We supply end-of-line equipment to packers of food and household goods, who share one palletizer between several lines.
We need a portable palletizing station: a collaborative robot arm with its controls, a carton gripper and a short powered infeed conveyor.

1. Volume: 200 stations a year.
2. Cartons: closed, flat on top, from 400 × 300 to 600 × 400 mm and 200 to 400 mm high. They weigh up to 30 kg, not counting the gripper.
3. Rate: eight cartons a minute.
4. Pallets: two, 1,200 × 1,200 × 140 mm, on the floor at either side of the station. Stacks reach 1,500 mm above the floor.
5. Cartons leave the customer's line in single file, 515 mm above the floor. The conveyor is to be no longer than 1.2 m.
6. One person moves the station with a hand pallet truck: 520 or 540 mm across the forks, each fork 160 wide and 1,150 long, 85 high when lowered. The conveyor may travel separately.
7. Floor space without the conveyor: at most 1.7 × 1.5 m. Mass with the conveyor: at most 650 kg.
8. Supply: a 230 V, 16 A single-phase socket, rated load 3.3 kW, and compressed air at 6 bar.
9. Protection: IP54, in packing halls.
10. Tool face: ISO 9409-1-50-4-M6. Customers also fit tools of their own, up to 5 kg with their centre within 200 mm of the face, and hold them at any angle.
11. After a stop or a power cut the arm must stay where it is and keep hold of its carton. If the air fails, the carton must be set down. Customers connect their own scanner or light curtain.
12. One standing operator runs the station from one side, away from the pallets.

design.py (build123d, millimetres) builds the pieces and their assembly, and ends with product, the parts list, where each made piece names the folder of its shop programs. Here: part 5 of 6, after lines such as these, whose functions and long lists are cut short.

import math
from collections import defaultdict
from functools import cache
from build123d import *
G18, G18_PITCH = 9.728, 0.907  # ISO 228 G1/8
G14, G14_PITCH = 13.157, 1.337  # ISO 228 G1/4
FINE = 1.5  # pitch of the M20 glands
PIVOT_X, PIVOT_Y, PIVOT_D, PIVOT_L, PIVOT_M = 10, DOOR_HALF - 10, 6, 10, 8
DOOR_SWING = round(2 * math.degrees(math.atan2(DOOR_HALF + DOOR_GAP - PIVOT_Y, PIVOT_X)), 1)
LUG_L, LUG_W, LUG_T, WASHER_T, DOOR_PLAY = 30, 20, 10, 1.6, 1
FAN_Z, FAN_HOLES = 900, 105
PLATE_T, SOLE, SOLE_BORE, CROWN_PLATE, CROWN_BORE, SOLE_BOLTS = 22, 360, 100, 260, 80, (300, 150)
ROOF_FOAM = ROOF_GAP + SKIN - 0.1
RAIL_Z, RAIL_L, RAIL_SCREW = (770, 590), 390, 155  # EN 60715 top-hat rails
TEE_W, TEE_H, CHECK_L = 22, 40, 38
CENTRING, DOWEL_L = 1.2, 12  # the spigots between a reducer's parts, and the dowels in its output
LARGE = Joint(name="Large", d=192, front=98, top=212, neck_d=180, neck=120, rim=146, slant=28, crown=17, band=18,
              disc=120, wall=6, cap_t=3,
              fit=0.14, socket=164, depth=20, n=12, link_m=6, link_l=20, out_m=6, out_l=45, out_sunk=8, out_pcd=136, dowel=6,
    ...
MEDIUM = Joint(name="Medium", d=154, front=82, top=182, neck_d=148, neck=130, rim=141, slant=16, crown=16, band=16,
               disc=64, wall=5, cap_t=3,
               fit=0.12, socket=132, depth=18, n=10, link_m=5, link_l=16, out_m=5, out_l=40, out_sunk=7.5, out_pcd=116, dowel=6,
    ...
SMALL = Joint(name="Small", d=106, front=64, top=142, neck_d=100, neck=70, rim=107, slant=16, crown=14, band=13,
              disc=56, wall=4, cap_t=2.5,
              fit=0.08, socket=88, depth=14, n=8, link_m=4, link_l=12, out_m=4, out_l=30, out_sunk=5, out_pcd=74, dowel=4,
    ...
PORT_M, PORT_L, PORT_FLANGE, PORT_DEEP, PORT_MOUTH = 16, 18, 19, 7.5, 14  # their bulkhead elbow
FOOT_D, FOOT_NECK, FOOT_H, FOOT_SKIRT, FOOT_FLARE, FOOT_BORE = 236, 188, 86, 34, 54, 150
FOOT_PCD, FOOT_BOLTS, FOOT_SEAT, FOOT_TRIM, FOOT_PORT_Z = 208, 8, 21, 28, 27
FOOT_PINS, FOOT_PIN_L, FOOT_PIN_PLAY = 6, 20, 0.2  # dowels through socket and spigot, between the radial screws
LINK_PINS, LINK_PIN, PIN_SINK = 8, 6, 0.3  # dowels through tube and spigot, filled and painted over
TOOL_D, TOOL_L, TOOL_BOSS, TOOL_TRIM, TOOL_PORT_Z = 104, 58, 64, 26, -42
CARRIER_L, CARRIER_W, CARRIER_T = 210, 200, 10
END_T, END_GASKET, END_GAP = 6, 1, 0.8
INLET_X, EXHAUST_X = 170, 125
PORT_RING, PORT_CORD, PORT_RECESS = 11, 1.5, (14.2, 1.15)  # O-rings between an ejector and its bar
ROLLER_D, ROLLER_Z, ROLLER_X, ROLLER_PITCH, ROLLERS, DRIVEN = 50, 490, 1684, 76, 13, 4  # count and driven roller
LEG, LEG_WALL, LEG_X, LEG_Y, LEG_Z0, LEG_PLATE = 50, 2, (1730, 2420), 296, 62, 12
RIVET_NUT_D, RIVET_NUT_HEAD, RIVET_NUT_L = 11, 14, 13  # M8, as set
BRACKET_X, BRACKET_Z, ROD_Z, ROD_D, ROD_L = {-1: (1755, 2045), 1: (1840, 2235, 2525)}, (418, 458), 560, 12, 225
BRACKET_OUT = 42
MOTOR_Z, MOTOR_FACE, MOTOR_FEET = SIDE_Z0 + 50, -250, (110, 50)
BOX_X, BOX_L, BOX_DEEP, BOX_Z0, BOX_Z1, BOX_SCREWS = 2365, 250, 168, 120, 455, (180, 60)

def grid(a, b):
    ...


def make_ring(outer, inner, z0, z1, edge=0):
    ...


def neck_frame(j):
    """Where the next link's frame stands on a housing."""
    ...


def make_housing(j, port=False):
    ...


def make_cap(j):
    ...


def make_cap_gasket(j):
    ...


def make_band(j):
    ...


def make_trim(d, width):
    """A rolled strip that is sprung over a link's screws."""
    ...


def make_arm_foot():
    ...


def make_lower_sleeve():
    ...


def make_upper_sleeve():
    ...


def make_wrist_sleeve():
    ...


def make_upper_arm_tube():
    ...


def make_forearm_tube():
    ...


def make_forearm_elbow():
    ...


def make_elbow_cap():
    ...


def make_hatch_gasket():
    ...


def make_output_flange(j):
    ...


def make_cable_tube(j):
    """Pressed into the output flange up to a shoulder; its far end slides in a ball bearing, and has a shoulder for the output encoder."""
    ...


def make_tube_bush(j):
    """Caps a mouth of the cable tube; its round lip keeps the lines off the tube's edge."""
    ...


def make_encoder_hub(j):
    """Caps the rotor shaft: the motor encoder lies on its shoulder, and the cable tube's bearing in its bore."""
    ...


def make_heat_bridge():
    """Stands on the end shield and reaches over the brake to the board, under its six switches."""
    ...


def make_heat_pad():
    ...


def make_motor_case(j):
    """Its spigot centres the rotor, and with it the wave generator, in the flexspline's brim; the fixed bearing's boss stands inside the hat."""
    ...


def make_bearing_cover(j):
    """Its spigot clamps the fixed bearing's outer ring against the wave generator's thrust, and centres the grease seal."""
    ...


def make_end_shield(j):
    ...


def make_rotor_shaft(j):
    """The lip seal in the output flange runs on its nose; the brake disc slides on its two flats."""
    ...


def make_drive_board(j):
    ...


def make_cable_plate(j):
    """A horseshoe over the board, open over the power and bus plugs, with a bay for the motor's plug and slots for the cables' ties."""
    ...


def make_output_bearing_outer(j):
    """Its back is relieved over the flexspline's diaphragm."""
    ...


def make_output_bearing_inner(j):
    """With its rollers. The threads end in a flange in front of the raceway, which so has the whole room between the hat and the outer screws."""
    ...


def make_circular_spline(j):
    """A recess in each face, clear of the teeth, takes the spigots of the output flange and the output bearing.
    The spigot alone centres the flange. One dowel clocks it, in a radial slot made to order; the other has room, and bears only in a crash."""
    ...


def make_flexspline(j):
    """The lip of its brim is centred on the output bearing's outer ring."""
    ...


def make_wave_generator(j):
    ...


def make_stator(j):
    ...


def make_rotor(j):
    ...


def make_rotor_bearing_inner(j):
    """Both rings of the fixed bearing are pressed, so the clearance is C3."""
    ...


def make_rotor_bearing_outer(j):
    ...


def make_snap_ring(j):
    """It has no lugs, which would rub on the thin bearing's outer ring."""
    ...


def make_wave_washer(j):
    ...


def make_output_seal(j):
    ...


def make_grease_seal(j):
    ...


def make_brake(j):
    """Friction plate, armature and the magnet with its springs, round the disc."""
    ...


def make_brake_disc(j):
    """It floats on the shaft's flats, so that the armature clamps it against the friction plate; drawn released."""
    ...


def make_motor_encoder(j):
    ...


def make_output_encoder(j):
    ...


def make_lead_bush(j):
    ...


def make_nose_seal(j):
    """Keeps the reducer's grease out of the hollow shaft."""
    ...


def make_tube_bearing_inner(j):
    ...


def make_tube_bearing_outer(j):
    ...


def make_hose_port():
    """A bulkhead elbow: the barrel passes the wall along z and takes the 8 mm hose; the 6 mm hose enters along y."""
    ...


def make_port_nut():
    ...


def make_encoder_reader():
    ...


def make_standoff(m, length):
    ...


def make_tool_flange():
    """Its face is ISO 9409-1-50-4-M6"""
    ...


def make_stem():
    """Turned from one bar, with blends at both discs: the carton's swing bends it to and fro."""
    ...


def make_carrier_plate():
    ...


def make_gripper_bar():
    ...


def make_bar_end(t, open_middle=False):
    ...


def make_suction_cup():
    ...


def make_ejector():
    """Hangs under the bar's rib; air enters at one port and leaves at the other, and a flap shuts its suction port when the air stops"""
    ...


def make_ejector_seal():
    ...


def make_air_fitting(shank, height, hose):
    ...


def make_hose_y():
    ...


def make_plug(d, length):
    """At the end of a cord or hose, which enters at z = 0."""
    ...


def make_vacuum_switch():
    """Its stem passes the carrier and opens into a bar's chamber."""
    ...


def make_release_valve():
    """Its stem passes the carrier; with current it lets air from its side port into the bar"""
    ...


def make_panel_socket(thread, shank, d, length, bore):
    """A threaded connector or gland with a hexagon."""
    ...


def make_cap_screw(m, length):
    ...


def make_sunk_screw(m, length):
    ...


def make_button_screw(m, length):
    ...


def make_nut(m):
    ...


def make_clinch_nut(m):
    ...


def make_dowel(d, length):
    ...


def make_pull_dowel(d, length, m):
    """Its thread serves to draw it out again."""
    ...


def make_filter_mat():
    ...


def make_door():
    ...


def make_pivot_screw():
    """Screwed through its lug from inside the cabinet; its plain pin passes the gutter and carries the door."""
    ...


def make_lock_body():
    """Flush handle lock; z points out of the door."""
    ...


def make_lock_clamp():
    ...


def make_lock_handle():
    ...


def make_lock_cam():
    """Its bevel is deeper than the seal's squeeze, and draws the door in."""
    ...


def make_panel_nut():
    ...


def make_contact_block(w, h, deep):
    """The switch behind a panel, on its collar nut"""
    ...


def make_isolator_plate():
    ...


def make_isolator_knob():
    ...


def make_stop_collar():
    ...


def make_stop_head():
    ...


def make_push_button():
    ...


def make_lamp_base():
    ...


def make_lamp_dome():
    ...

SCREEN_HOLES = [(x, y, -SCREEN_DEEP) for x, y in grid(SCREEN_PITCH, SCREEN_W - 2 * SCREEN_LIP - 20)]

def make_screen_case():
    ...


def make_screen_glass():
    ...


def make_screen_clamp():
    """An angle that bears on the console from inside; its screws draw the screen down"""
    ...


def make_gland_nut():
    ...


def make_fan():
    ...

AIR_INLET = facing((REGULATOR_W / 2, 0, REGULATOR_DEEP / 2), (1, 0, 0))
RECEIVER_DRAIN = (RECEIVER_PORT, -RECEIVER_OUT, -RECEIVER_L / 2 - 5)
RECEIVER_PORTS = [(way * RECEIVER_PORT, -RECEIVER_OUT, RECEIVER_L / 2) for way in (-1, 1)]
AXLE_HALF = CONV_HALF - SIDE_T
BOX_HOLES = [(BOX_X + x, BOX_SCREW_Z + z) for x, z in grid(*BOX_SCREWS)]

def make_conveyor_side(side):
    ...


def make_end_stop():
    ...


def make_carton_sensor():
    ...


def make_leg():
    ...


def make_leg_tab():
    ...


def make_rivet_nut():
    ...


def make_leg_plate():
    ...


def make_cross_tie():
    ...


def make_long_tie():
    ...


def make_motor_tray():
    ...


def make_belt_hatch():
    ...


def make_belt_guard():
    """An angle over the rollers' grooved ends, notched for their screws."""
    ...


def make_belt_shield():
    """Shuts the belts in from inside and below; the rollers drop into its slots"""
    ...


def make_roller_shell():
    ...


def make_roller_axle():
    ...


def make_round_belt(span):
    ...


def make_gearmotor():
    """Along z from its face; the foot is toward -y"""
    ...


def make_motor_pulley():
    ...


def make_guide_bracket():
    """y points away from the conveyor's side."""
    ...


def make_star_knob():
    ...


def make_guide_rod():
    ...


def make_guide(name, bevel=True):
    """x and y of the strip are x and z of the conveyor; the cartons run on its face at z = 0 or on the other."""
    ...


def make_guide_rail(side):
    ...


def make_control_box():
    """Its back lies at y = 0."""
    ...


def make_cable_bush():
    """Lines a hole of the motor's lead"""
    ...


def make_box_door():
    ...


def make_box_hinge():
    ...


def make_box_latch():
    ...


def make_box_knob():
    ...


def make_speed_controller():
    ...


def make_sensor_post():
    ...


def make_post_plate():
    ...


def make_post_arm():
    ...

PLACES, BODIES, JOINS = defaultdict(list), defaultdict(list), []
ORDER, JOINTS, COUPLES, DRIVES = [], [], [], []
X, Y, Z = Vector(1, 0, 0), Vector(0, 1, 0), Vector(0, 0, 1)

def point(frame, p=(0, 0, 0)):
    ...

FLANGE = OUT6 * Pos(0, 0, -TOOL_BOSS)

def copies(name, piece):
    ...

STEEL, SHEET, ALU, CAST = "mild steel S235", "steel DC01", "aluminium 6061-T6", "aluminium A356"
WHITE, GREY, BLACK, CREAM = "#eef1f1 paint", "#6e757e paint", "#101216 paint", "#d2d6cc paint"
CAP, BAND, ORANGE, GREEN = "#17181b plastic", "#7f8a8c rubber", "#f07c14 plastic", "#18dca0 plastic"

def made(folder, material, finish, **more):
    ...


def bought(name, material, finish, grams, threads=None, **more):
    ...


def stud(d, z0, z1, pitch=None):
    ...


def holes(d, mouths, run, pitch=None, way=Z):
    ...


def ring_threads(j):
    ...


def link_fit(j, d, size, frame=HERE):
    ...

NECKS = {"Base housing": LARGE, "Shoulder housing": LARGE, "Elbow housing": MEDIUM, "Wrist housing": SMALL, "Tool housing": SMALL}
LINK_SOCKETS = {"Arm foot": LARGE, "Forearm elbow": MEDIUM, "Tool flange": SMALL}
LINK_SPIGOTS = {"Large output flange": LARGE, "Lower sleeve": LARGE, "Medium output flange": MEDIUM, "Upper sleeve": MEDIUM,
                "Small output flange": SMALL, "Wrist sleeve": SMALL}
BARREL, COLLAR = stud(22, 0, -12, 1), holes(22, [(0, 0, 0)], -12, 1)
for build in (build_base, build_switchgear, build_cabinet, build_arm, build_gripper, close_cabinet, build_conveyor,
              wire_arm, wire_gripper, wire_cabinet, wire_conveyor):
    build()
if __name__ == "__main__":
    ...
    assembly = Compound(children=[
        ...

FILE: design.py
        *copies("Top seal", make_ring(CROWN_PLATE - 2, FOOT_D + 4, 0, ROOF_FOAM)),  # Top seal
        *copies("Filter mat", make_filter_mat()),  # Filter mat
        *copies("Door", make_door()),  # Door
        *copies("Touch screen", make_screen_case()),  # Touch screen
        *copies("Screen glass", make_screen_glass()),  # Screen glass
        *copies("Screen clamp", make_screen_clamp()),  # Screen clamp
        *copies("Stop collar", make_stop_collar()),  # Stop collar
        *copies("Stop head", make_stop_head()),  # Stop head
        *copies("Stop contacts", make_contact_block(30, 40, 30)),  # Stop contacts
        *copies("Push button", make_push_button()),  # Push button
        *copies("Lamp base", make_lamp_base()),  # Lamp base
        *copies("Lamp dome", make_lamp_dome()),  # Lamp dome
        *copies("Panel nut", make_panel_nut()),  # Panel nut
        *copies("Cable gland", make_panel_socket(20, 10, 24, 28, 14)),  # Cable gland
        *copies("Gland nut", make_gland_nut()),  # Gland nut
        *copies("Fan", make_fan()),  # Fan
        *copies("Lock body", make_lock_body()),  # Lock body
        *copies("Lock handle", make_lock_handle()),  # Lock handle
        *copies("Lock clamp", make_lock_clamp()),  # Lock clamp
        *copies("Lock cam", make_lock_cam()),  # Lock cam
        *copies("Isolator plate", make_isolator_plate()),  # Isolator plate
        *copies("Isolator knob", make_isolator_knob()),  # Isolator knob
        *copies("Isolator switch", make_contact_block(52, 56, 55)),  # Isolator switch
        *copies("Door washer", make_ring(12, PIVOT_D + 0.4, 0, WASHER_T)),  # Door washer
        *copies("Pivot screw", make_pivot_screw()),  # Pivot screw
        *copies("Arm foot", make_arm_foot()),  # Arm foot
        *copies("Base connector", make_panel_socket(20, 12, 24, 60, 14)),  # Base connector
        *copies("Base housing", make_housing(LARGE, port=True)),  # Base housing
        *copies("Shoulder housing", make_housing(LARGE)),  # Shoulder housing
        *copies("Elbow housing", make_housing(MEDIUM)),  # Elbow housing
        *copies("Wrist housing", make_housing(SMALL)),  # Wrist housing
        *copies("Tool housing", make_housing(SMALL, port=True)),  # Tool housing
        *copies("Large cap", make_cap(LARGE)),  # Large cap
        *copies("Large cap gasket", make_cap_gasket(LARGE)),  # Large cap gasket
        *copies("Large motor case", make_motor_case(LARGE)),  # Large motor case
        *copies("Large end shield", make_end_shield(LARGE)),  # Large end shield
        *copies("Large rotor shaft", make_rotor_shaft(LARGE)),  # Large rotor shaft
        *copies("Large output flange", make_output_flange(LARGE)),  # Large output flange
        *copies("Large cable tube", make_cable_tube(LARGE)),  # Large cable tube
        *copies("Large cable plate", make_cable_plate(LARGE)),  # Large cable plate
        *copies("Large stator", make_stator(LARGE)),  # Large stator
        *copies("Large rotor", make_rotor(LARGE)),  # Large rotor
        *copies("Large output bearing outer", make_output_bearing_outer(LARGE)),  # Large output bearing outer
        *copies("Large output bearing inner", make_output_bearing_inner(LARGE)),  # Large output bearing inner
        *copies("Large brake", make_brake(LARGE)),  # Large brake
        *copies("Large brake disc", make_brake_disc(LARGE)),  # Large brake disc
        *copies("Large output seal", make_output_seal(LARGE)),  # Large output seal
        *copies("Medium cap", make_cap(MEDIUM)),  # Medium cap
        *copies("Medium cap gasket", make_cap_gasket(MEDIUM)),  # Medium cap gasket
        *copies("Medium motor case", make_motor_case(MEDIUM)),  # Medium motor case
        *copies("Medium end shield", make_end_shield(MEDIUM)),  # Medium end shield
        *copies("Medium rotor shaft", make_rotor_shaft(MEDIUM)),  # Medium rotor shaft
        *copies("Medium output flange", make_output_flange(MEDIUM)),  # Medium output flange
        *copies("Medium cable tube", make_cable_tube(MEDIUM)),  # Medium cable tube
        *copies("Medium cable plate", make_cable_plate(MEDIUM)),  # Medium cable plate
        *copies("Medium stator", make_stator(MEDIUM)),  # Medium stator
        *copies("Medium rotor", make_rotor(MEDIUM)),  # Medium rotor
        *copies("Medium output bearing outer", make_output_bearing_outer(MEDIUM)),  # Medium output bearing outer
        *copies("Medium output bearing inner", make_output_bearing_inner(MEDIUM)),  # Medium output bearing inner
        *copies("Medium brake", make_brake(MEDIUM)),  # Medium brake
        *copies("Medium brake disc", make_brake_disc(MEDIUM)),  # Medium brake disc
        *copies("Medium output seal", make_output_seal(MEDIUM)),  # Medium output seal
        *copies("Small cap", make_cap(SMALL)),  # Small cap
        *copies("Small cap gasket", make_cap_gasket(SMALL)),  # Small cap gasket
        *copies("Small motor case", make_motor_case(SMALL)),  # Small motor case
        *copies("Small end shield", make_end_shield(SMALL)),  # Small end shield
        *copies("Small rotor shaft", make_rotor_shaft(SMALL)),  # Small rotor shaft
        *copies("Small output flange", make_output_flange(SMALL)),  # Small output flange
        *copies("Small cable tube", make_cable_tube(SMALL)),  # Small cable tube
        *copies("Small cable plate", make_cable_plate(SMALL)),  # Small cable plate
        *copies("Small stator", make_stator(SMALL)),  # Small stator
        *copies("Small rotor", make_rotor(SMALL)),  # Small rotor
        *copies("Small output bearing outer", make_output_bearing_outer(SMALL)),  # Small output bearing outer
        *copies("Small output bearing inner", make_output_bearing_inner(SMALL)),  # Small output bearing inner
        *copies("Small brake", make_brake(SMALL)),  # Small brake
        *copies("Small brake disc", make_brake_disc(SMALL)),  # Small brake disc
        *copies("Small output seal", make_output_seal(SMALL)),  # Small output seal
        *copies("Base circular spline", make_circular_spline(LARGE)),  # Base circular spline
        *copies("Base flexspline", make_flexspline(LARGE)),  # Base flexspline
        *copies("Base wave generator", make_wave_generator(LARGE)),  # Base wave generator
        *copies("Shoulder circular spline", make_circular_spline(LARGE)),  # Shoulder circular spline
        *copies("Shoulder flexspline", make_flexspline(LARGE)),  # Shoulder flexspline
        *copies("Shoulder wave generator", make_wave_generator(LARGE)),  # Shoulder wave generator
        *copies("Elbow circular spline", make_circular_spline(MEDIUM)),  # Elbow circular spline
        *copies("Elbow flexspline", make_flexspline(MEDIUM)),  # Elbow flexspline
        *copies("Elbow wave generator", make_wave_generator(MEDIUM)),  # Elbow wave generator
        *copies("Wrist circular spline", make_circular_spline(SMALL)),  # Wrist circular spline
        *copies("Wrist flexspline", make_flexspline(SMALL)),  # Wrist flexspline
        *copies("Wrist wave generator", make_wave_generator(SMALL)),  # Wrist wave generator
        *copies("Large drive board", make_drive_board(LARGE)),  # Large drive board
        *copies("Large bearing outer", make_rotor_bearing_outer(LARGE)),  # Large bearing outer
        *copies("Large bearing inner", make_rotor_bearing_inner(LARGE)),  # Large bearing inner
        *copies("Large wave washer", make_wave_washer(LARGE)),  # Large wave washer
        *copies("Large snap ring", make_snap_ring(LARGE)),  # Large snap ring
        *copies("Large bearing cover", make_bearing_cover(LARGE)),  # Large bearing cover
        *copies("Large tube bush", make_tube_bush(LARGE)),  # Large tube bush
        *copies("Large grease seal", make_grease_seal(LARGE)),  # Large grease seal
        *copies("Large nose seal", make_nose_seal(LARGE)),  # Large nose seal
        *copies("Large encoder hub", make_encoder_hub(LARGE)),  # Large encoder hub
        *copies("Large tube bearing outer", make_tube_bearing_outer(LARGE)),  # Large tube bearing outer
        *copies("Large tube bearing inner", make_tube_bearing_inner(LARGE)),  # Large tube bearing inner
        *copies("Large motor encoder", make_motor_encoder(LARGE)),  # Large motor encoder
        *copies("Large output encoder", make_output_encoder(LARGE)),  # Large output encoder
        *copies("Small drive board", make_drive_board(SMALL)),  # Small drive board
        *copies("Small bearing outer", make_rotor_bearing_outer(SMALL)),  # Small bearing outer
        *copies("Small bearing inner", make_rotor_bearing_inner(SMALL)),  # Small bearing inner
        *copies("Small wave washer", make_wave_washer(SMALL)),  # Small wave washer
        *copies("Small snap ring", make_snap_ring(SMALL)),  # Small snap ring
        *copies("Small bearing cover", make_bearing_cover(SMALL)),  # Small bearing cover
        *copies("Small tube bush", make_tube_bush(SMALL)),  # Small tube bush
        *copies("Small grease seal", make_grease_seal(SMALL)),  # Small grease seal
        *copies("Small nose seal", make_nose_seal(SMALL)),  # Small nose seal
        *copies("Small encoder hub", make_encoder_hub(SMALL)),  # Small encoder hub
        *copies("Small tube bearing outer", make_tube_bearing_outer(SMALL)),  # Small tube bearing outer
        *copies("Small tube bearing inner", make_tube_bearing_inner(SMALL)),  # Small tube bearing inner
        *copies("Small motor encoder", make_motor_encoder(SMALL)),  # Small motor encoder
        *copies("Small output encoder", make_output_encoder(SMALL)),  # Small output encoder
        *copies("Lead bush", make_lead_bush(SMALL)),  # Lead bush
        *copies("Large lead bush", make_lead_bush(LARGE)),  # Large lead bush
        *copies("Heat bridge", make_heat_bridge()),  # Heat bridge
        *copies("Heat pad", make_heat_pad()),  # Heat pad
        *copies("Encoder reader", make_encoder_reader()),  # Encoder reader
        *copies("Standoff M4x30", make_standoff(4, 30)),  # Standoff M4x30
        *copies("Standoff M4x20", make_standoff(4, 20)),  # Standoff M4x20
        *copies("Standoff M3x25", make_standoff(3, 25)),  # Standoff M3x25
        *copies("Standoff M3x12", make_standoff(3, 12)),  # Standoff M3x12
        *copies("Shoulder band", make_band(LARGE)),  # Shoulder band
        *copies("Upper arm band", make_band(LARGE)),  # Upper arm band
        *copies("Elbow band", make_band(MEDIUM)),  # Elbow band
        *copies("Wrist band", make_band(SMALL)),  # Wrist band
        *copies("Foot trim", make_trim(FOOT_NECK, FOOT_TRIM)),  # Foot trim
        *copies("Elbow trim", make_trim(MEDIUM.neck_d, MEDIUM.band)),  # Elbow trim
        *copies("Tool trim", make_trim(TOOL_D, TOOL_TRIM)),  # Tool trim
        *copies("Lower sleeve", make_lower_sleeve()),  # Lower sleeve

        *copies("Upper arm tube", make_upper_arm_tube()),  # Upper arm tube
        *copies("Upper sleeve", make_upper_sleeve()),  # Upper sleeve
        *copies("Forearm tube", make_forearm_tube()),  # Forearm tube
        *copies("Wrist sleeve", make_wrist_sleeve()),  # Wrist sleeve
        *copies("Tool flange", make_tool_flange()),  # Tool flange
        *copies("Forearm elbow", make_forearm_elbow()),  # Forearm elbow
        *copies("Hatch gasket", make_hatch_gasket()),  # Hatch gasket
        *copies("Forearm cap", make_elbow_cap()),  # Forearm cap
        *copies("Hose port", make_hose_port()),  # Hose port
        *copies("Port nut", make_port_nut()),  # Port nut
        *copies("Tool socket", make_panel_socket(8, 8, 11, 12, 4)),  # Tool socket
        *copies("Stem", make_stem()),  # Stem
        *copies("Carrier plate", make_carrier_plate()),  # Carrier plate
        *copies("Gripper bar", make_gripper_bar()),  # Gripper bar
        *copies("Bar end", make_bar_end(END_T)),  # Bar end
        *copies("Bar gasket", make_bar_end(END_GASKET, open_middle=True)),  # Bar gasket
        *copies("Hose Y", make_hose_y()),  # Hose Y
        *copies("Mains plug", make_plug(56, 125)),  # Mains plug
        *copies("Air plug", make_plug(18, 45)),  # Air plug
        *copies("Vacuum switch", make_vacuum_switch()),  # Vacuum switch
        *copies("Release valve", make_release_valve()),  # Release valve
        *copies("Ejector", make_ejector()),  # Ejector
        *copies("Ejector seal", make_ejector_seal()),  # Ejector seal
        *copies("Air fitting", make_air_fitting(21, 20, 8)),  # Air fitting
        *copies("Silencer", make_air_fitting(21, 10, 9)),  # Silencer
        *copies("Suction cup", make_suction_cup()),  # Suction cup
        *copies("Near side", make_conveyor_side(-1)),  # Near side
        *copies("Far side", make_conveyor_side(1)),  # Far side
        *copies("Leg", make_leg()),  # Leg
        *copies("Leg plate", make_leg_plate()),  # Leg plate
        *copies("Leg tab", make_leg_tab()),  # Leg tab
        *copies("Rivet nut M8", make_rivet_nut()),  # Rivet nut M8
        *copies("Long tie", make_long_tie()),  # Long tie
        *copies("Cross tie", make_cross_tie()),  # Cross tie
        *copies("Motor tray", make_motor_tray()),  # Motor tray
        *copies("Belt hatch", make_belt_hatch()),  # Belt hatch
        *copies("Belt guard", make_belt_guard()),  # Belt guard
        *copies("Belt shield", make_belt_shield()),  # Belt shield
        *copies("End stop", make_end_stop()),  # End stop
        *copies("Control box", make_control_box()),  # Control box
        *copies("Speed controller", make_speed_controller()),  # Speed controller
        *copies("Control box door", make_box_door()),  # Control box door
        *copies("Control box hinge", make_box_hinge()),  # Control box hinge
        *copies("Control box latch", make_box_latch()),  # Control box latch
        *copies("Control box knob", make_box_knob()),  # Control box knob
        *copies("Gearmotor", make_gearmotor()),  # Gearmotor
        *copies("Motor pulley", make_motor_pulley()),  # Motor pulley
        *copies("Roller", make_roller_shell()),  # Roller
        *copies("Roller axle", make_roller_axle()),  # Roller axle
        *copies("Motor belt", make_round_belt(ROLLER_Z - MOTOR_Z)),  # Motor belt
        *copies("Roller belt", make_round_belt(ROLLER_PITCH)),  # Roller belt
        *copies("Cable bush", make_cable_bush()),  # Cable bush
        *copies("Carton sensor", make_carton_sensor()),  # Carton sensor
        *copies("Guide bracket", make_guide_bracket()),  # Guide bracket
        *copies("Star knob", make_star_knob()),  # Star knob
        *copies("Guide rod", make_guide_rod()),  # Guide rod
        *copies("Near rail", make_guide_rail(-1)),  # Near rail
        *copies("Far rail", make_guide_rail(1)),  # Far rail
        *copies("Near guide", make_guide("Near guide")),  # Near guide
        *copies("Far guide", make_guide("Far guide")),  # Far guide
        *copies("Stop guide", make_guide("Stop guide", bevel=False)),  # Stop guide
        *copies("Post arm", make_post_arm()),  # Post arm
        *copies("Sensor post", make_sensor_post()),  # Sensor post
        *copies("Post plate", make_post_plate()),  # Post plate
        *copies("Button screw M4x8", make_button_screw(4, 8)),  # Button screw M4x8
        *copies("Button screw M4x12", make_button_screw(4, 12)),  # Button screw M4x12
        *copies("Button screw M5x16", make_button_screw(5, 16)),  # Button screw M5x16
        *copies("Button screw M6x12", make_button_screw(6, 12)),  # Button screw M6x12
        *copies("Button screw M6x16", make_button_screw(6, 16)),  # Button screw M6x16
        *copies("Button screw M8x16", make_button_screw(8, 16)),  # Button screw M8x16
        *copies("Cap screw M3x8", make_cap_screw(3, 8)),  # Cap screw M3x8
        *copies("Cap screw M3x10", make_cap_screw(3, 10)),  # Cap screw M3x10
        *copies("Cap screw M3x16", make_cap_screw(3, 16)),  # Cap screw M3x16
        *copies("Cap screw M3x25", make_cap_screw(3, 25)),  # Cap screw M3x25
        *copies("Cap screw M3x30", make_cap_screw(3, 30)),  # Cap screw M3x30
        *copies("Cap screw M4x12", make_cap_screw(4, 12)),  # Cap screw M4x12
        *copies("Cap screw M4x16", make_cap_screw(4, 16)),  # Cap screw M4x16
        *copies("Cap screw M4x25", make_cap_screw(4, 25)),  # Cap screw M4x25
        *copies("Cap screw M4x30", make_cap_screw(4, 30)),  # Cap screw M4x30
        *copies("Cap screw M4x40", make_cap_screw(4, 40)),  # Cap screw M4x40
        *copies("Cap screw M5x8", make_cap_screw(5, 8)),  # Cap screw M5x8
        *copies("Cap screw M5x40", make_cap_screw(5, 40)),  # Cap screw M5x40
        *copies("Cap screw M6x12", make_cap_screw(6, 12)),  # Cap screw M6x12
        *copies("Cap screw M6x16", make_cap_screw(6, 16)),  # Cap screw M6x16
        *copies("Cap screw M6x20", make_cap_screw(6, 20)),  # Cap screw M6x20
        *copies("Cap screw M6x25", make_cap_screw(6, 25)),  # Cap screw M6x25
        *copies("Cap screw M6x45", make_cap_screw(6, 45)),  # Cap screw M6x45
        *copies("Cap screw M8x20", make_cap_screw(8, 20)),  # Cap screw M8x20
        *copies("Cap screw M10x35", make_cap_screw(10, 35)),  # Cap screw M10x35
        *copies("Cap screw M12x40", make_cap_screw(12, 40)),  # Cap screw M12x40
        *copies("Nut M5", make_nut(5)),  # Nut M5
        *copies("Nut M10", make_nut(10)),  # Nut M10
        *copies("Nut M12", make_nut(12)),  # Nut M12
        *copies("Nut M16", make_nut(16)),  # Nut M16
        *copies("Clinch nut M4", make_clinch_nut(4)),  # Clinch nut M4
        *copies("Clinch nut M5", make_clinch_nut(5)),  # Clinch nut M5
        *copies("Clinch nut M6", make_clinch_nut(6)),  # Clinch nut M6
        *copies("Dowel 6x12", make_dowel(6, 12)),  # Dowel 6x12
        *copies("Dowel 4x12", make_dowel(4, DOWEL_L)),  # Dowel 4x12
        *copies("Link dowel", make_dowel(LINK_PIN, DOWEL_L)),  # Link dowel
        *copies("Dowel 8x20", make_dowel(8, 20)),  # Dowel 8x20
        *copies("Foot dowel", make_pull_dowel(LINK_PIN, FOOT_PIN_L, 4)),  # Foot dowel
        *copies("Sunk screw M4x12", make_sunk_screw(4, 12)),  # Sunk screw M4x12
        *copies("Sunk screw M5x16", make_sunk_screw(5, 16)),  # Sunk screw M5x16
        *copies("Sunk screw M6x20", make_sunk_screw(6, 20)),  # Sunk screw M6x20
        *copies("Sunk screw M6x25", make_sunk_screw(6, 25)),  # Sunk screw M6x25
        *copies("Sunk screw M6x40", make_sunk_screw(6, 40)),  # Sunk screw M6x40
    ])

    product = {
        "name": "Portable cobot palletizing station",
        "yearly": 200,
        # The hat sets have catalogue gearing and length; their brims, output bearings and large lip seals are made to order to fit the housings.
        # The screws through a reducer are of grade 12.9.
        "pieces": {
            "Deck": made("deck", STEEL, BLACK),
            "Stiffener": made("stiffener", STEEL, BLACK),
            "Corner block": made("corner_block", STEEL, BLACK),
            "Middle block": made("middle_block", STEEL, BLACK),
            "Outrigger": made("outrigger", STEEL, BLACK),
            "Outrigger cap": made("outrigger_cap", STEEL, BLACK),
            "Upright": made("upright", STEEL, BLACK),
            "Levelling foot": bought("levelling foot M16 x 105, base 120, with pad", "steel", "chrome", 700, stud(16, 105, 40)),
            "Foot pad": bought("levelling foot M16 x 105, base 120, with pad", "polyurethane", ORANGE, 122),
            "Wing foot": bought("levelling foot M16 x 126, base 120, with pad", "steel", "chrome", 730, stud(16, 126, 40)),
            "Wing foot pad": bought("levelling foot M16 x 126, base 120, with pad", "polyurethane", ORANGE, 122),
            "Steady foot": bought("levelling foot M10 x 100, base 45, with pad", "steel", "chrome", 110, stud(10, 100, 40)),
            "Steady foot pad": bought("levelling foot M10 x 100, base 45, with pad", "polyurethane", ORANGE, 11),
            "Conveyor foot": bought("levelling foot M12 x 100, base 70, with pad", "steel", "blackened steel", 170, stud(12, 100, 40)),
            "Conveyor foot pad": bought("levelling foot M12 x 100, base 70, with pad", "polyurethane", "black rubber", 18),
            "Pallet sensor": bought("photoelectric sensor M18, diffuse, 24 V", "PBT", "black plastic", 35, stud(18, 0, -45, 1)),
            "Pedestal sole": made("pedestal_sole", STEEL, BLACK),
            "Pedestal column": made("pedestal_column", STEEL, BLACK),
            "Gusset": made("gusset", STEEL, BLACK),
            "Pedestal top": made("pedestal_top", STEEL, BLACK),
            "Backplate": made("backplate", "galvanised steel DX51D", "zinc steel"),
            "Mounting rail": bought(f"top-hat rail EN 60715, 35 x 7.5 x {RAIL_L}", "steel", "zinc steel", 124),
            "Breaker": bought("circuit breaker, 2 poles, C16, 230 V", "PA6 V0", "white plastic", 220),
            "Bus breaker": bought("DC circuit breaker, 1 pole, C32, 60 V", "PA6 V0", "white plastic", 120),
            "Mains filter": bought("mains filter 250 V 20 A for rail", "PA6 V0", "steel", 380),
            "Contactor": bought("safety contactor, 3 poles in parallel, 75 A at 48 V DC, coil 24 V", "PA6 V0", "dark grey plastic", 520),
            "Safety relay": bought("two-channel safety controller 24 V: inputs for stop buttons, scanner or light curtain, two-hand control and reset; delayed and pulsed outputs", "PA6 V0", "#e0b010 plastic", 240),
            "Control supply": bought("rail power supply 230 V to 24 V 240 W", "PA6 V0", "aluminium", 1000),
            "Motion controller": bought("motion controller 24 V, CAN FD and Ethernet, 16 inputs, 16 outputs", "PA6 V0", "dark grey plastic", 700),
            "Terminal row": bought("terminal row 48 V, 16 mm2, 6 ways, bridged in pairs: plus, minus and earth", "PA6 V0", "grey plastic", 190),
            "Signal terminals": bought("double-deck terminal row 24 V, 1.5 mm2, 18 ways", "PA6 V0", "grey plastic", 130),
            "Supply terminals": bought("terminal block 230 V, 6 mm2, L, N and earth, under a screwed cover", "PA6 V0", "#e0b010 plastic", 70),
            "Conveyor terminals": bought("terminal block 230 V, 2.5 mm2, L, N and earth, under a screwed cover", "PA6 V0", "grey plastic", 60),
            "Mains fuses": bought("fuse terminals 250 V, 2 ways: 4 A and 2 A slow", "PA6 V0", "grey plastic", 110),
            "Control fuses": bought("fuse terminals 24 V, 6 ways of 2 A", "PA6 V0", "grey plastic", 100),
            "Conveyor contactor": bought("contactor, 2 poles, 9 A at 230 V, mirror contact, coil 24 V", "PA6 V0", "dark grey plastic", 200),
            "Backup unit": bought("DC UPS 24 V 10 A with 1.3 Ah lead battery, and a second output behind a diode and a 5 A fuse", "aluminium", "aluminium", 1700),
            "Drive supply": bought("enclosed power supply 230 V to 48 V 3000 W, 62 A, with fan", "aluminium", "aluminium", 4000),
            "Brake chopper": bought("brake chopper 54 V with 200 W resistor and thermostat", "aluminium", "aluminium", 900),
            "Filter regulator": bought("air service unit G1/4, 10 bar: lockable shut-off valve that vents its outlet, filter with bowl and drain, back-flow regulator, gauge",
                                       "aluminium", "grey plastic", 620, holes(G14, [point(AIR_INLET)], -11, G14_PITCH, X)),
            "Air receiver": bought("air receiver 5 l, 16 bar, with drain port and mounting strap", "stainless steel", "stainless steel", 3200,
                                   holes(G18, RECEIVER_PORTS, -8, G18_PITCH) + holes(G18, [RECEIVER_DRAIN], 8, G18_PITCH)),
            "Receiver fitting": bought("push-in fitting G1/8 with sealing ring, 8 mm tube", "brass", "nickel", 16, stud(G18, 0, -7, G18_PITCH)),
            "Check valve": bought("non-return valve G1/4 with sealing ring, 8 mm tube", "brass", "nickel", 50, stud(G14, 0, -8, G14_PITCH)),
            "Receiver tee": bought("push-in tee G1/8 with sealing ring, 8 mm tube, with a G1/8 branch", "aluminium", "aluminium", 50,
                                   stud(G18, 0, -7, G18_PITCH) + holes(G18, [(TEE_W / 2, 0, TEE_H / 2)], -7.5, G18_PITCH, X)),
            "Drain cock": bought("bulkhead drain cock M20 x 1.5 with sealing ring, 8 mm tube, 16 bar", "brass", "nickel", 120, stud(20, 0, -10, FINE)),
            "Pressure switch": bought("pressure switch G1/8, 24 V, opens under 5.5 bar", "PBT and brass", "grey plastic", 40, stud(G18, 0, -6, G18_PITCH)),
            "Vacuum valve": bought("latching 3/2 solenoid valve 24 V 3 W, G1/4, vents its outlet when shut", "aluminium", "aluminium", 210),
            "Earth bar": bought("earth bar, 8 ways of 10 mm2", "aluminium", "brass", 90),
            "Earth lug": bought("ring terminal M5, 4 mm2", "tinned copper", "tin", 0.5),
            "Stay eye": bought("crimp eye M5 for 3 mm wire rope", "stainless steel", "stainless steel", 0.5),
            "Weld stud": bought("earthing weld stud M5 x 10 with 14 mm flange", "steel", "copper", 2.6, stud(5, 10, 1)),
            "Hose clamp": bought("self-adhesive clamp for 8 mm hose, base 40 x 40", "PA6", "black plastic", 9),
            "Hose retractor": bought("tool retractor, 6 N over 1 m of wire, with hose clip", "nylon", "black plastic", 160),
            "Hose guide": bought("guide bush M20 x 1.5 with sealing ring and wiper for 8 mm hose", "POM", "black plastic", 8, stud(20, 0, -10, FINE)),
            "Hose wiper": bought("guide bush M20 x 1.5 with sealing ring and wiper for 8 mm hose", "rubber NBR", "black rubber", 0.3),
            "Arm socket": bought("angled hybrid panel connector M20, 2 x 70 A with earth and six signal poles, keyed", "brass", "blackened steel", 150, stud(20, 0, -10, FINE)),
            "Console skin": made("console_skin", SHEET, GREY),
            "Rear skin": made("rear_skin", SHEET, GREY),
            "Door jamb": made("door_jamb", STEEL, GREY),
            "Door sill": made("door_sill", STEEL, GREY),
            "Door head": made("door_head", STEEL, GREY),
            "Hinge lug": made("hinge_lug", STEEL, GREY),
            "Door keeper": made("door_keeper", STEEL, GREY),
            "Edge tube": made("edge_tube", STEEL, GREY),
            "Sill": made("sill", STEEL, GREY),
            "Side frame": made("side_frame", SHEET, GREY),
            "Side panel": made("side_panel", SHEET, WHITE),
            "Panel gasket": bought("self-adhesive EPDM foam tape 25 x 1.5", "foam", "black rubber", 17),
            "Door seal": bought("self-adhesive EPDM foam tape 12 x 6", "foam", "black rubber", 22),
            "Top seal": bought("self-adhesive EPDM foam tape 9 x 10", "foam", "black rubber", 10),
            "Filter mat": bought("filter mat G3, 136 x 8, with self-adhesive rim", "felt", "grey felt", 5),
            "Door": made("door", SHEET, WHITE),
            "Touch screen": bought("15-inch capacitive touch panel 24 V 20 W with clamps", "aluminium", "dark grey paint", 3200, holes(4, SCREEN_HOLES, 8)),
            "Screen glass": bought("15-inch capacitive touch panel 24 V 20 W with clamps", "glass", "#b5a9a3 plastic", 420),
            "Screen clamp": bought("15-inch capacitive touch panel 24 V 20 W with clamps", "steel", "zinc steel", 145),
            "Stop collar": bought("metal-collar emergency stop for a 22 mm hole, 40 mm mushroom, two NC contacts", "zinc", "chrome", 35, BARREL),
            "Stop head": bought("metal-collar emergency stop for a 22 mm hole, 40 mm mushroom, two NC contacts", "PC", "#d01822 plastic", 15),
            "Stop contacts": bought("metal-collar emergency stop for a 22 mm hole, 40 mm mushroom, two NC contacts", "PA6 V0", "black plastic", 35, COLLAR),
            "Push button": bought("flush push button 22 mm, 1 NO, 24 V", "stainless steel", "stainless steel", 30, BARREL),
            "Lamp base": bought("dome signal lamp 50 mm, LED 24 V 2 W", "PC", "black plastic", 45, BARREL),
            "Lamp dome": bought("dome signal lamp 50 mm, LED 24 V 2 W", "PC", "white plastic", 20),
            "Panel nut": bought("panel nut M22 x 1", "brass", "nickel", 8, holes(22, [(0, 0, 0)], -6, 1)),
            "Cable gland": bought("cable gland M20 x 1.5 with sealing ring, and a sealing insert to suit its cables", "PA6", "black plastic", 12, stud(20, 0, -10, FINE)),
            "Gland nut": bought("lock nut M20 x 1.5", "PA6", "black plastic", 3, holes(20, [(0, 0, 0)], 5, FINE)),
            "Fan": bought("axial fan 120 x 120 x 25, 24 V 4 W, 135 m3/h", "PBT", "black plastic", 160, holes(4, [(x, y, 0) for x, y in grid(FAN_HOLES, FAN_HOLES)], 25)),
            "Lock body": bought("flush handle cabinet lock 126 x 29 with detent and bevelled, adjustable cam", "zinc", "chrome", 140),
            "Lock handle": bought("flush handle cabinet lock 126 x 29 with detent and bevelled, adjustable cam", "zinc", "chrome", 45),
            "Lock clamp": bought("flush handle cabinet lock 126 x 29 with detent and bevelled, adjustable cam", "steel", "zinc steel", 25),
            "Lock cam": bought("flush handle cabinet lock 126 x 29 with detent and bevelled, adjustable cam", "steel", "zinc steel", 28),
            "Isolator plate": bought("rotary isolator 32 A 230 V, 2 poles, one-hole mounting", "PC", "#e4dcd8 plastic", 35, BARREL),
            "Isolator knob": bought("rotary isolator 32 A 230 V, 2 poles, one-hole mounting", "PC", "#b0201c plastic", 25),
            "Isolator switch": bought("rotary isolator 32 A 230 V, 2 poles, one-hole mounting", "PA6 V0", "black plastic", 150, COLLAR),
            "Door washer": bought("nylon washer 6.4 x 12 x 1.6", "PA6", "white plastic", 0.15),
            "Pivot screw": bought("hexagon head pivot screw M8 x 10 with pin 6 x 10", "alloy steel", "zinc steel", 12, stud(PIVOT_M, 0, -LUG_T)),
            "Arm foot": made("arm_foot", ALU, WHITE),
            "Base connector": bought("hybrid connector M20, 2 x 70 A with earth and six signal poles, keyed", "brass", "nickel", 120, stud(20, 0, -12, FINE)),
            "Base housing": made("base_housing", CAST, WHITE),
            "Shoulder housing": made("shoulder_housing", CAST, WHITE),
            "Elbow housing": made("elbow_housing", CAST, WHITE),
            "Wrist housing": made("wrist_housing", CAST, WHITE),
            "Tool housing": made("tool_housing", CAST, WHITE),
            "Large cap": made("large_cap", "ABS", CAP),
            "Large cap gasket": made("large_cap_gasket", "foam", "#a8acb0 rubber"),
            "Large motor case": made("large_motor_case", ALU, "aluminium"),
            "Large end shield": made("large_end_shield", ALU, "aluminium"),
            "Large rotor shaft": made("large_rotor_shaft", "alloy steel 42CrMo4", "bright steel"),
            "Large output flange": made("large_output_flange", "aluminium 7075-T6", "aluminium"),
            "Large cable tube": made("large_cable_tube", ALU, "aluminium"),
            "Large cable plate": made("large_cable_plate", "aluminium 5052-H32", "aluminium"),
            "Large stator": bought("frameless torque motor 115 x 40, bore 72, 48 V 1.8 kW, 6.8 N m at 48 A to 2500 rpm, 19 peak, 3300 rpm at most", "laminated steel and copper", "copper", 1420),
            "Large rotor": bought("frameless torque motor 115 x 40, bore 72, 48 V 1.8 kW, 6.8 N m at 48 A to 2500 rpm, 19 peak, 3300 rpm at most", "steel with neodymium magnets", "nickel", 587),
            "Large output bearing outer": bought("crossed roller bearing for size 45, made to order, flanged inner ring, 117 x 180 x 32.5, 9 mm rollers on 140, 69 kN static, 1127 N m", "bearing steel", "bright steel", 1290),
            "Large output bearing inner": bought("crossed roller bearing for size 45, made to order, flanged inner ring, 117 x 180 x 32.5, 9 mm rollers on 140, 69 kN static, 1127 N m", "bearing steel", "bright steel", 1500, ring_threads(LARGE)),
            "Large brake": bought("spring-applied hollow brake 9 N m, 24 V 14 W, 102 x 21", "steel and copper", "blackened steel", 950),
            "Large brake disc": bought("spring-applied hollow brake 9 N m, 24 V 14 W, 102 x 21", "steel with friction lining", "grey steel", 110),
            "Large output seal": bought("rotary lip seal 164 x 180 x 5", "rubber NBR", "black rubber", 22),
            "Medium cap": made("medium_cap", "ABS", CAP),
            "Medium cap gasket": made("medium_cap_gasket", "foam", "#a8acb0 rubber"),
            "Medium motor case": made("medium_motor_case", ALU, "aluminium"),
            "Medium end shield": made("medium_end_shield", ALU, "aluminium"),
            "Medium rotor shaft": made("medium_rotor_shaft", "alloy steel 42CrMo4", "bright steel"),
            "Medium output flange": made("medium_output_flange", "aluminium 7075-T6", "aluminium"),
            "Medium cable tube": made("medium_cable_tube", ALU, "aluminium"),
            "Medium cable plate": made("medium_cable_plate", "aluminium 5052-H32", "aluminium"),
            "Medium stator": bought("frameless torque motor 104 x 23, bore 64, 48 V 1.2 kW, 3.6 N m at 33 A to 3100 rpm, 10 peak, 4100 rpm at most", "laminated steel and copper", "copper", 720),
            "Medium rotor": bought("frameless torque motor 104 x 23, bore 64, 48 V 1.2 kW, 3.6 N m at 33 A to 3100 rpm, 10 peak, 4100 rpm at most", "steel with neodymium magnets", "nickel", 265),
            "Medium output bearing outer": bought("crossed roller bearing for size 40, made to order, flanged inner ring, 104 x 146 x 30, 6 mm rollers on 119, 39 kN static, 580 N m", "bearing steel", "bright steel", 710),
            "Medium output bearing inner": bought("crossed roller bearing for size 40, made to order, flanged inner ring, 104 x 146 x 30, 6 mm rollers on 119, 39 kN static, 580 N m", "bearing steel", "bright steel", 760, ring_threads(MEDIUM)),
            "Medium brake": bought("spring-applied hollow brake 5 N m, 24 V 10 W, 76 x 21", "steel and copper", "blackened steel", 390),
            "Medium brake disc": bought("spring-applied hollow brake 5 N m, 24 V 10 W, 76 x 21", "steel with friction lining", "grey steel", 70),
            "Medium output seal": bought("rotary lip seal 132 x 146 x 5", "rubber NBR", "black rubber", 16),
            "Small cap": made("small_cap", "ABS", CAP),
            "Small cap gasket": made("small_cap_gasket", "foam", "#a8acb0 rubber"),
            "Small motor case": made("small_motor_case", ALU, "aluminium"),
            "Small end shield": made("small_end_shield", ALU, "aluminium"),
            "Small rotor shaft": made("small_rotor_shaft", "alloy steel 42CrMo4", "bright steel"),
            "Small output flange": made("small_output_flange", "aluminium 7075-T6", "aluminium"),
            "Small cable tube": made("small_cable_tube", ALU, "aluminium"),
            "Small cable plate": made("small_cable_plate", "aluminium 5052-H32", "aluminium"),
            "Small stator": bought("frameless torque motor 70 x 18, bore 40, 48 V 400 W, 1.25 N m at 9 A, 3.5 peak, 3000 rpm", "laminated steel and copper", "copper", 270),
            "Small rotor": bought("frameless torque motor 70 x 18, bore 40, 48 V 400 W, 1.25 N m at 9 A, 3.5 peak, 3000 rpm", "steel with neodymium magnets", "nickel", 95),
            "Small output bearing outer": bought("crossed roller bearing for size 25, made to order, flanged inner ring, 66 x 98 x 21, 4 mm rollers on 77, 17 kN static, 187 N m", "bearing steel", "bright steel", 235),
            "Small output bearing inner": bought("crossed roller bearing for size 25, made to order, flanged inner ring, 66 x 98 x 21, 4 mm rollers on 77, 17 kN static, 187 N m", "bearing steel", "bright steel", 240, ring_threads(SMALL)),
            "Small brake": bought("spring-applied hollow brake 2 N m, 24 V 7 W, 57 x 16", "steel and copper", "blackened steel", 175),
            "Small brake disc": bought("spring-applied hollow brake 2 N m, 24 V 7 W, 57 x 16", "steel with friction lining", "grey steel", 35),
            "Small output seal": bought("rotary lip seal 88 x 98 x 5", "rubber NBR", "black rubber", 8),
            "Base circular spline": bought("strain wave reducer, hat set 45, 100 to 1, 459 N m, 650 average, 982 peak", "alloy steel", "grey steel", 1100),
            "Base flexspline": bought("strain wave reducer, hat set 45, 100 to 1, 459 N m, 650 average, 982 peak", "alloy steel", "grey steel", 415),
            "Base wave generator": bought("strain wave reducer, hat set 45, 100 to 1, 459 N m, 650 average, 982 peak", "alloy steel", "grey steel", 860),
            "Shoulder circular spline": bought("strain wave reducer, hat set 45, 160 to 1, 523 N m, 819 average, 1147 peak", "alloy steel", "grey steel", 1100),
            "Shoulder flexspline": bought("strain wave reducer, hat set 45, 160 to 1, 523 N m, 819 average, 1147 peak", "alloy steel", "grey steel", 415),
            "Shoulder wave generator": bought("strain wave reducer, hat set 45, 160 to 1, 523 N m, 819 average, 1147 peak", "alloy steel", "grey steel", 860),
            "Elbow circular spline": bought("strain wave reducer, hat set 40, 160 to 1, 382 N m, 586 average, 841 peak", "alloy steel", "grey steel", 570),
            "Elbow flexspline": bought("strain wave reducer, hat set 40, 160 to 1, 382 N m, 586 average, 841 peak", "alloy steel", "grey steel", 220),
            "Elbow wave generator": bought("strain wave reducer, hat set 40, 160 to 1, 382 N m, 586 average, 841 peak", "alloy steel", "grey steel", 620),
            "Wrist circular spline": bought("strain wave reducer, hat set 25, 80 to 1, 82 N m, 178 peak", "alloy steel", "grey steel", 150),
            "Wrist flexspline": bought("strain wave reducer, hat set 25, 80 to 1, 82 N m, 178 peak", "alloy steel", "grey steel", 95),
            "Wrist wave generator": bought("strain wave reducer, hat set 25, 80 to 1, 82 N m, 178 peak", "alloy steel", "grey steel", 112),
            "Large drive board": made("large_drive_board", "FR4", "green"),
            "Large bearing outer": bought("ball bearing 6808-2RS C3, 40 x 52 x 7", "bearing steel", "bright steel", 21),
            "Large bearing inner": bought("ball bearing 6808-2RS C3, 40 x 52 x 7", "bearing steel", "bright steel", 12),
            "Large wave washer": bought("wave spring washer for a 52 mm bearing, free height 2, 100 N", "spring steel", "blackened steel", 2),
            "Large snap ring": bought("snap ring for shafts SW 40, 1.5 x 2.3, groove 39 x 1.6", "spring steel", "blackened steel", 3.4, flexible=True),
            "Large bearing cover": made("large_bearing_cover", ALU, "aluminium"),
            "Large tube bush": bought("end bush with rounded lip for 24 mm tube, bore 21.4", "PA6", "white plastic", 1.1),
            "Large grease seal": bought("rotary lip seal 40 x 52 x 5", "rubber NBR", "black rubber", 6),
            "Large nose seal": bought("rotary lip seal 38 x 50 x 5", "rubber FKM", "black rubber", 6),
            "Large encoder hub": made("large_encoder_hub", ALU, "aluminium"),
            "Large tube bearing outer": bought("ball bearing 6705-ZZ, 25 x 32 x 4", "bearing steel", "bright steel", 4),
            "Large tube bearing inner": bought("ball bearing 6705-ZZ, 25 x 32 x 4", "bearing steel", "bright steel", 3),
            "Large motor encoder": bought("magnetic encoder ring 54, incremental, bore 43", "steel with magnetic rubber", "blackened steel", 23),
            "Large output encoder": bought("magnetic encoder ring 54, absolute 18 bit, bore 24", "steel with magnetic rubber", "blackened steel", 50),
            "Small drive board": made("small_drive_board", "FR4", "green"),
            "Small bearing outer": bought("ball bearing 6805-2RS C3, 25 x 37 x 7", "bearing steel", "bright steel", 14),
            "Small bearing inner": bought("ball bearing 6805-2RS C3, 25 x 37 x 7", "bearing steel", "bright steel", 8),
            "Small wave washer": bought("wave spring washer for a 37 mm bearing, free height 2, 60 N", "spring steel", "blackened steel", 1),
            "Small snap ring": bought("snap ring for shafts SW 25, 1.2 x 1.75, groove 24.2 x 1.3", "spring steel", "blackened steel", 1.3, flexible=True),
            "Small bearing cover": made("small_bearing_cover", ALU, "aluminium"),
            "Small tube bush": bought("end bush with rounded lip for 16 mm tube, bore 13.4", "PA6", "white plastic", 0.75),
            "Small grease seal": bought("rotary lip seal 25 x 37 x 5", "rubber NBR", "black rubber", 4),
            "Small nose seal": bought("rotary lip seal 23 x 35 x 5", "rubber FKM", "black rubber", 4),
            "Small encoder hub": made("small_encoder_hub", ALU, "aluminium"),
            "Small tube bearing outer": bought("ball bearing 6703-ZZ, 17 x 23 x 4", "bearing steel", "bright steel", 2.4),
            "Small tube bearing inner": bought("ball bearing 6703-ZZ, 17 x 23 x 4", "bearing steel", "bright steel", 1.6),
            "Small motor encoder": bought("magnetic encoder ring 39, incremental, bore 28", "steel with magnetic rubber", "blackened steel", 16),
            "Small output encoder": bought("magnetic encoder ring 39, absolute 18 bit, bore 16", "steel with magnetic rubber", "blackened steel", 27),
            "Lead bush": bought("flanged grommet sleeve 2.9 x 3.7 x 10", "silicone", "white rubber", 0.06),
            "Large lead bush": bought("flanged grommet sleeve 3.9 x 4.7 x 10", "silicone", "white rubber", 0.08),
            "Heat bridge": made("heat_bridge", "aluminium 6063-T6", "aluminium"),
            "Heat pad": bought("self-adhesive thermal gap pad 18 x 32 x 1.2, 6 W/mK, insulating", "silicone", "grey rubber", 1.9),
            "Encoder reader": bought("magnetic encoder reader, 3.3 V, SPI", "epoxy", "black plastic", 0.3),
            "Standoff M4x30": bought("male-female hexagon standoff M4 x 30 + 8", "brass", "brass", 9.9, stud(4, 0, -8) + holes(4, [(0, 0, 30)], -10)),
            "Standoff M4x20": bought("male-female hexagon standoff M4 x 20 + 8", "brass", "brass", 6.7, stud(4, 0, -8) + holes(4, [(0, 0, 20)], -10)),
            "Standoff M3x25": bought("male-female hexagon standoff M3 x 25 + 6", "brass", "brass", 5.0, stud(3, 0, -6) + holes(3, [(0, 0, 25)], -7.5)),
            "Standoff M3x12": bought("male-female hexagon standoff M3 x 12 + 6", "brass", "brass", 2.4, stud(3, 0, -6) + holes(3, [(0, 0, 12)], -7.5)),
            "Shoulder band": made("large_band", "rubber EPDM", BAND),
            "Upper arm band": made("large_band", "rubber EPDM", "#eef0f0 rubber"),
            "Elbow band": made("elbow_band", "rubber EPDM", BAND),
            "Wrist band": made("wrist_band", "rubber EPDM", BAND),
            "Foot trim": made("foot_trim", "stainless steel 304", "stainless steel", flexible=True),
            "Elbow trim": made("elbow_trim", "stainless steel 304", "stainless steel", flexible=True),
            "Tool trim": made("tool_trim", "stainless steel 304", "stainless steel", flexible=True),
            "Lower sleeve": made("lower_sleeve", ALU, WHITE),
            "Upper arm tube": made("upper_arm_tube", ALU, WHITE),
            "Upper sleeve": made("upper_sleeve", ALU, WHITE),
            "Forearm tube": made("forearm_tube", ALU, WHITE),
            "Wrist sleeve": made("wrist_sleeve", ALU, WHITE),
            "Tool flange": made("tool_flange", ALU, WHITE),
            "Forearm elbow": made("forearm_elbow", CAST, WHITE),
            "Hatch gasket": made("hatch_gasket", "foam", "black rubber"),
            "Forearm cap": made("forearm_cap", "ABS", CAP),
            "Hose port": bought("push-in bulkhead elbow M16 x 1 with sealing ring, 8 mm tube to 6 mm tube", "brass", "nickel", 30, stud(PORT_M, PORT_L, 1, 1)),
            "Port nut": bought("bulkhead nut M16 x 1", "brass", "nickel", 4, holes(PORT_M, [(0, 0, 0)], 4, 1)),
            "Tool socket": bought("sensor socket M8, 4 poles, keyed", "brass", "nickel", 8, stud(8, 0, -8, 1)),
            "Stem": made("stem", ALU, "aluminium"),
            "Carrier plate": made("carrier_plate", ALU, "aluminium"),
            "Gripper bar": made("gripper_bar", "aluminium 6063-T6", "#eeeeec anodised aluminium"),
            "Bar end": made("bar_end", ALU, "blackened, anodised"),
            "Bar gasket": made("bar_gasket", "rubber NBR", "black rubber"),
            "Hose Y": bought("push-in Y connector, 8 mm tube", "PBT", "white plastic", 7),
            "Mains plug": bought("mains plug IEC 60309, 230 V 16 A, 2 poles and earth", "PA6", "blue plastic", 130),
            "Air plug": bought("quick coupling plug for 8 mm air hose", "brass", "nickel", 35),
            "Vacuum switch": bought("vacuum switch G1/8, long stem with thread sealant, 12 to 24 V, closes at -0.5 bar", "PBT and brass", "grey plastic", 18, stud(G18, -CARRIER_T, -CARRIER_T - 10, G18_PITCH)),
            "Release valve": bought("2/2 solenoid valve G1/8, normally closed, 4 mm bore, 12 V 1.5 W, long stem with thread sealant", "brass", "nickel", 38, stud(G18, -CARRIER_T, -CARRIER_T - 10, G18_PITCH)),
            "Ejector": bought("multistage vacuum ejector, 6 bar, 200 l/min, with non-return flap", "POM", "black plastic", 55,
                              holes(G18, [(x, 0, -PORT_RECESS[1]) for x in (INLET_X, EXHAUST_X)], PORT_RECESS[1] - 9, G18_PITCH)),
            "Ejector seal": {"bought": "ORING 11x1.5"},
            "Air fitting": bought("push-in fitting G1/8, long stem with sealing ring and thread sealant, 8 mm tube", "brass", "nickel", 22, stud(G18, -12, -21, G18_PITCH)),
            "Silencer": bought("exhaust silencer G1/8, long stem with sealing ring and thread sealant", "brass", "nickel", 16, stud(G18, -12, -21, G18_PITCH)),
            "Suction cup": bought("bellows suction cup 38 mm, 2.5 folds, G1/8 male with a ball-seat valve that shuts tight when uncovered, 38 N", "silicone", "#0a5fd8 rubber", 18, stud(G18, 0, 7, G18_PITCH)),
            "Near side": made("near_side", STEEL, CREAM),
            "Far side": made("far_side", STEEL, CREAM),
            "Leg": made("leg", STEEL, CREAM),
            "Leg plate": made("leg_plate", STEEL, CREAM),
            "Leg tab": made("leg_tab", STEEL, CREAM),
            "Rivet nut M8": bought("blind rivet nut M8, countersunk head, sheet 1.5-4", "steel", "zinc steel", 5.3, holes(8, [(0, 0, -LEG_WALL)], LEG_WALL - RIVET_NUT_L)),
            "Long tie": made("long_tie", STEEL, CREAM),
            "Cross tie": made("cross_tie", STEEL, CREAM),
            "Motor tray": made("motor_tray", STEEL, CREAM),
            "Belt hatch": made("belt_hatch", STEEL, CREAM),
            "Belt guard": made("belt_guard", STEEL, CREAM),
            "Belt shield": made("belt_shield", STEEL, CREAM),
            "End stop": made("end_stop", STEEL, CREAM),
            "Control box": bought("conveyor control box 250 x 335 x 168 with 230 V speed controller and 24 V run input", "steel", CREAM, 3600, [t for x, z in BOX_HOLES for t in holes(6, [(x - BOX_X, 0, z - BOX_Z0)], -10, way=Y)]),
            "Speed controller": bought("conveyor control box 250 x 335 x 168 with 230 V speed controller and 24 V run input", "PC", "dark grey plastic", 600),
            "Control box door": bought("conveyor control box 250 x 335 x 168 with 230 V speed controller and 24 V run input", "steel", CREAM, 900),
            "Control box hinge": bought("conveyor control box 250 x 335 x 168 with 230 V speed controller and 24 V run input", "zinc", "black paint", 30),
            "Control box latch": bought("conveyor control box 250 x 335 x 168 with 230 V speed controller and 24 V run input", "zinc", "black paint", 80),
            "Control box knob": bought("conveyor control box 250 x 335 x 168 with 230 V speed controller and 24 V run input", "ABS", "dark grey plastic", 30),
            "Gearmotor": bought("geared induction motor 230 V 90 W, 100 rpm, 5 N m, with round belt pulley", "aluminium and steel", "grey paint", 4200),
            "Motor pulley": bought("geared induction motor 230 V 90 W, 100 rpm, 5 N m, with round belt pulley", "steel", "steel", 260),
            "Roller": bought("conveyor roller 50 x 644 on ball bearings, three belt grooves, tapped axle", "steel with polyurethane sleeve", "#f08a3c plastic", 1150),
            "Roller axle": bought("conveyor roller 50 x 644 on ball bearings, three belt grooves, tapped axle", "steel", "zinc steel", 560, holes(8, [(0, 0, AXLE_HALF)], -16) + holes(8, [(0, 0, -AXLE_HALF)], 16)),
            "Motor belt": bought("round drive belt 5 mm, endless, 285 long", "TPU", "#d8501c rubber", 8),
            "Roller belt": bought("round drive belt 5 mm, endless, 265 long", "TPU", "#d8501c rubber", 7),
            "Cable bush": bought("grommet sleeve for a 20 mm hole, bore 10", "rubber EPDM", "black rubber", 3),
            "Carton sensor": bought("photoelectric sensor 62 x 36 x 20, diffuse, 24 V", "ABS", "#145a9c plastic", 50),
            "Guide bracket": bought("side guide bracket for 12 mm rod", "PA6-GF30", "black plastic", 260, holes(8, [(0, BRACKET_OUT, ROD_Z + 22)], -16)),
            "Star knob": bought("star knob 50, M8 x 20 stud", "PA6 and steel", "black plastic", 40, stud(8, 0, 20)),
            "Guide rod": made("guide_rod", "stainless steel 303", "stainless steel"),
            "Near rail": made("near_rail", "aluminium 6063-T6", "aluminium"),
            "Far rail": made("far_rail", "aluminium 6063-T6", "aluminium"),
            "Near guide": made("near_guide", "acetal (POM)", GREEN),
            "Far guide": made("far_guide", "acetal (POM)", GREEN),
            "Stop guide": made("stop_guide", "acetal (POM)", ORANGE),
            "Post arm": made("post_arm", "stainless steel 304", "stainless steel"),
            "Sensor post": made("sensor_post", "aluminium 6063-T6", "aluminium"),
            "Post plate": made("post_plate", "stainless steel 304", "stainless steel"),
            "Button screw M4x8": {"bought": "ISO7380 M4x8"},
            "Button screw M4x12": {"bought": "ISO7380 M4x12"},
            "Button screw M5x16": {"bought": "ISO7380 M5x16"},
            "Button screw M6x12": {"bought": "ISO7380 M6x12"},
            "Button screw M6x16": {"bought": "ISO7380 M6x16"},
            "Button screw M8x16": {"bought": "ISO7380 M8x16"},
            "Cap screw M3x8": bought("self-sealing cap screw M3 x 8, O-ring under its head", "steel", "blackened steel", 0.8, stud(3, 0, -8)),
            "Cap screw M3x10": bought("self-sealing cap screw M3 x 10, O-ring under its head", "steel", "blackened steel", 0.9, stud(3, 0, -10)),
            "Cap screw M3x16": {"bought": "ISO4762 M3x16"},
            "Cap screw M3x25": {"bought": "ISO4762 M3x25"},

            "Cap screw M3x30": {"bought": "ISO4762 M3x30"},
            "Cap screw M4x12": bought("self-sealing cap screw M4 x 12, O-ring under its head", "steel", "blackened steel", 2, stud(4, 0, -12)),
            "Cap screw M4x16": {"bought": "ISO4762 M4x16"},
            "Cap screw M4x25": {"bought": "ISO4762 M4x25"},
            "Cap screw M4x30": {"bought": "ISO4762 M4x30"},
            "Cap screw M4x40": {"bought": "ISO4762 M4x40"},
            "Cap screw M5x8": {"bought": "ISO4762 M5x8"},
            "Cap screw M5x40": {"bought": "ISO4762 M5x40"},
            "Cap screw M6x12": {"bought": "ISO4762 M6x12"},
            "Cap screw M6x16": {"bought": "ISO4762 M6x16"},
            "Cap screw M6x20": {"bought": "ISO4762 M6x20"},
            "Cap screw M6x25": {"bought": "ISO4762 M6x25"},
            "Cap screw M6x45": {"bought": "ISO4762 M6x45"},
            "Cap screw M8x20": {"bought": "ISO4762 M8x20"},
            "Cap screw M10x35": {"bought": "ISO4762 M10x35"},
            "Cap screw M12x40": {"bought": "ISO4762 M12x40"},
            "Nut M5": {"bought": "ISO4032 M5"},
            "Nut M10": {"bought": "ISO4032 M10"},
            "Nut M12": {"bought": "ISO4032 M12"},
            "Nut M16": {"bought": "ISO4032 M16"},
            "Clinch nut M4": {"bought": "CLINCH M4"},
            "Clinch nut M5": {"bought": "CLINCH M5"},
            "Clinch nut M6": {"bought": "CLINCH M6"},
            "Dowel 6x12": {"bought": "ISO2338 6x12"},
            "Dowel 4x12": {"bought": "ISO2338 4x12"},
            "Link dowel": {"bought": "ISO2338 6x12", "finish": WHITE},
            "Dowel 8x20": {"bought": "ISO2338 8x20"},
            "Foot dowel": bought("hardened dowel 6 x 20 with M4 pull-out thread", "alloy steel", "bright steel", 3.8),
            "Sunk screw M4x12": {"bought": "ISO10642 M4x12"},
            "Sunk screw M5x16": {"bought": "ISO10642 M5x16"},
            "Sunk screw M6x20": {"bought": "ISO10642 M6x20"},
            "Sunk screw M6x25": {"bought": "ISO10642 M6x25"},
            "Sunk screw M6x40": {"bought": "ISO10642 M6x40"},
        },
        "bodies": dict(BODIES),
        "joins": JOINS,
        "tolerances": {**{name: link_fit(j, j.socket, "H7", neck_frame(j)) for name, j in NECKS.items()},
                       **{name: link_fit(j, j.socket, "H7") for name, j in LINK_SOCKETS.items()},
                       **{name: link_fit(j, j.spigot_d, "h6") for name, j in LINK_SPIGOTS.items()}},
        "joints": JOINTS,
        "couples": COUPLES,
        "drives": DRIVES,
        "tools": [{"on": "Tool flange-1", "at": point(FLANGE), "payload_kg": 30}],
        "stops": [{"joint": "door", "at": 0, "between": ["Door seal-1", "Door jamb-1"]},
                  {"joint": "door", "at": DOOR_SWING, "between": ["Door-1", "Console skin-1"]}],
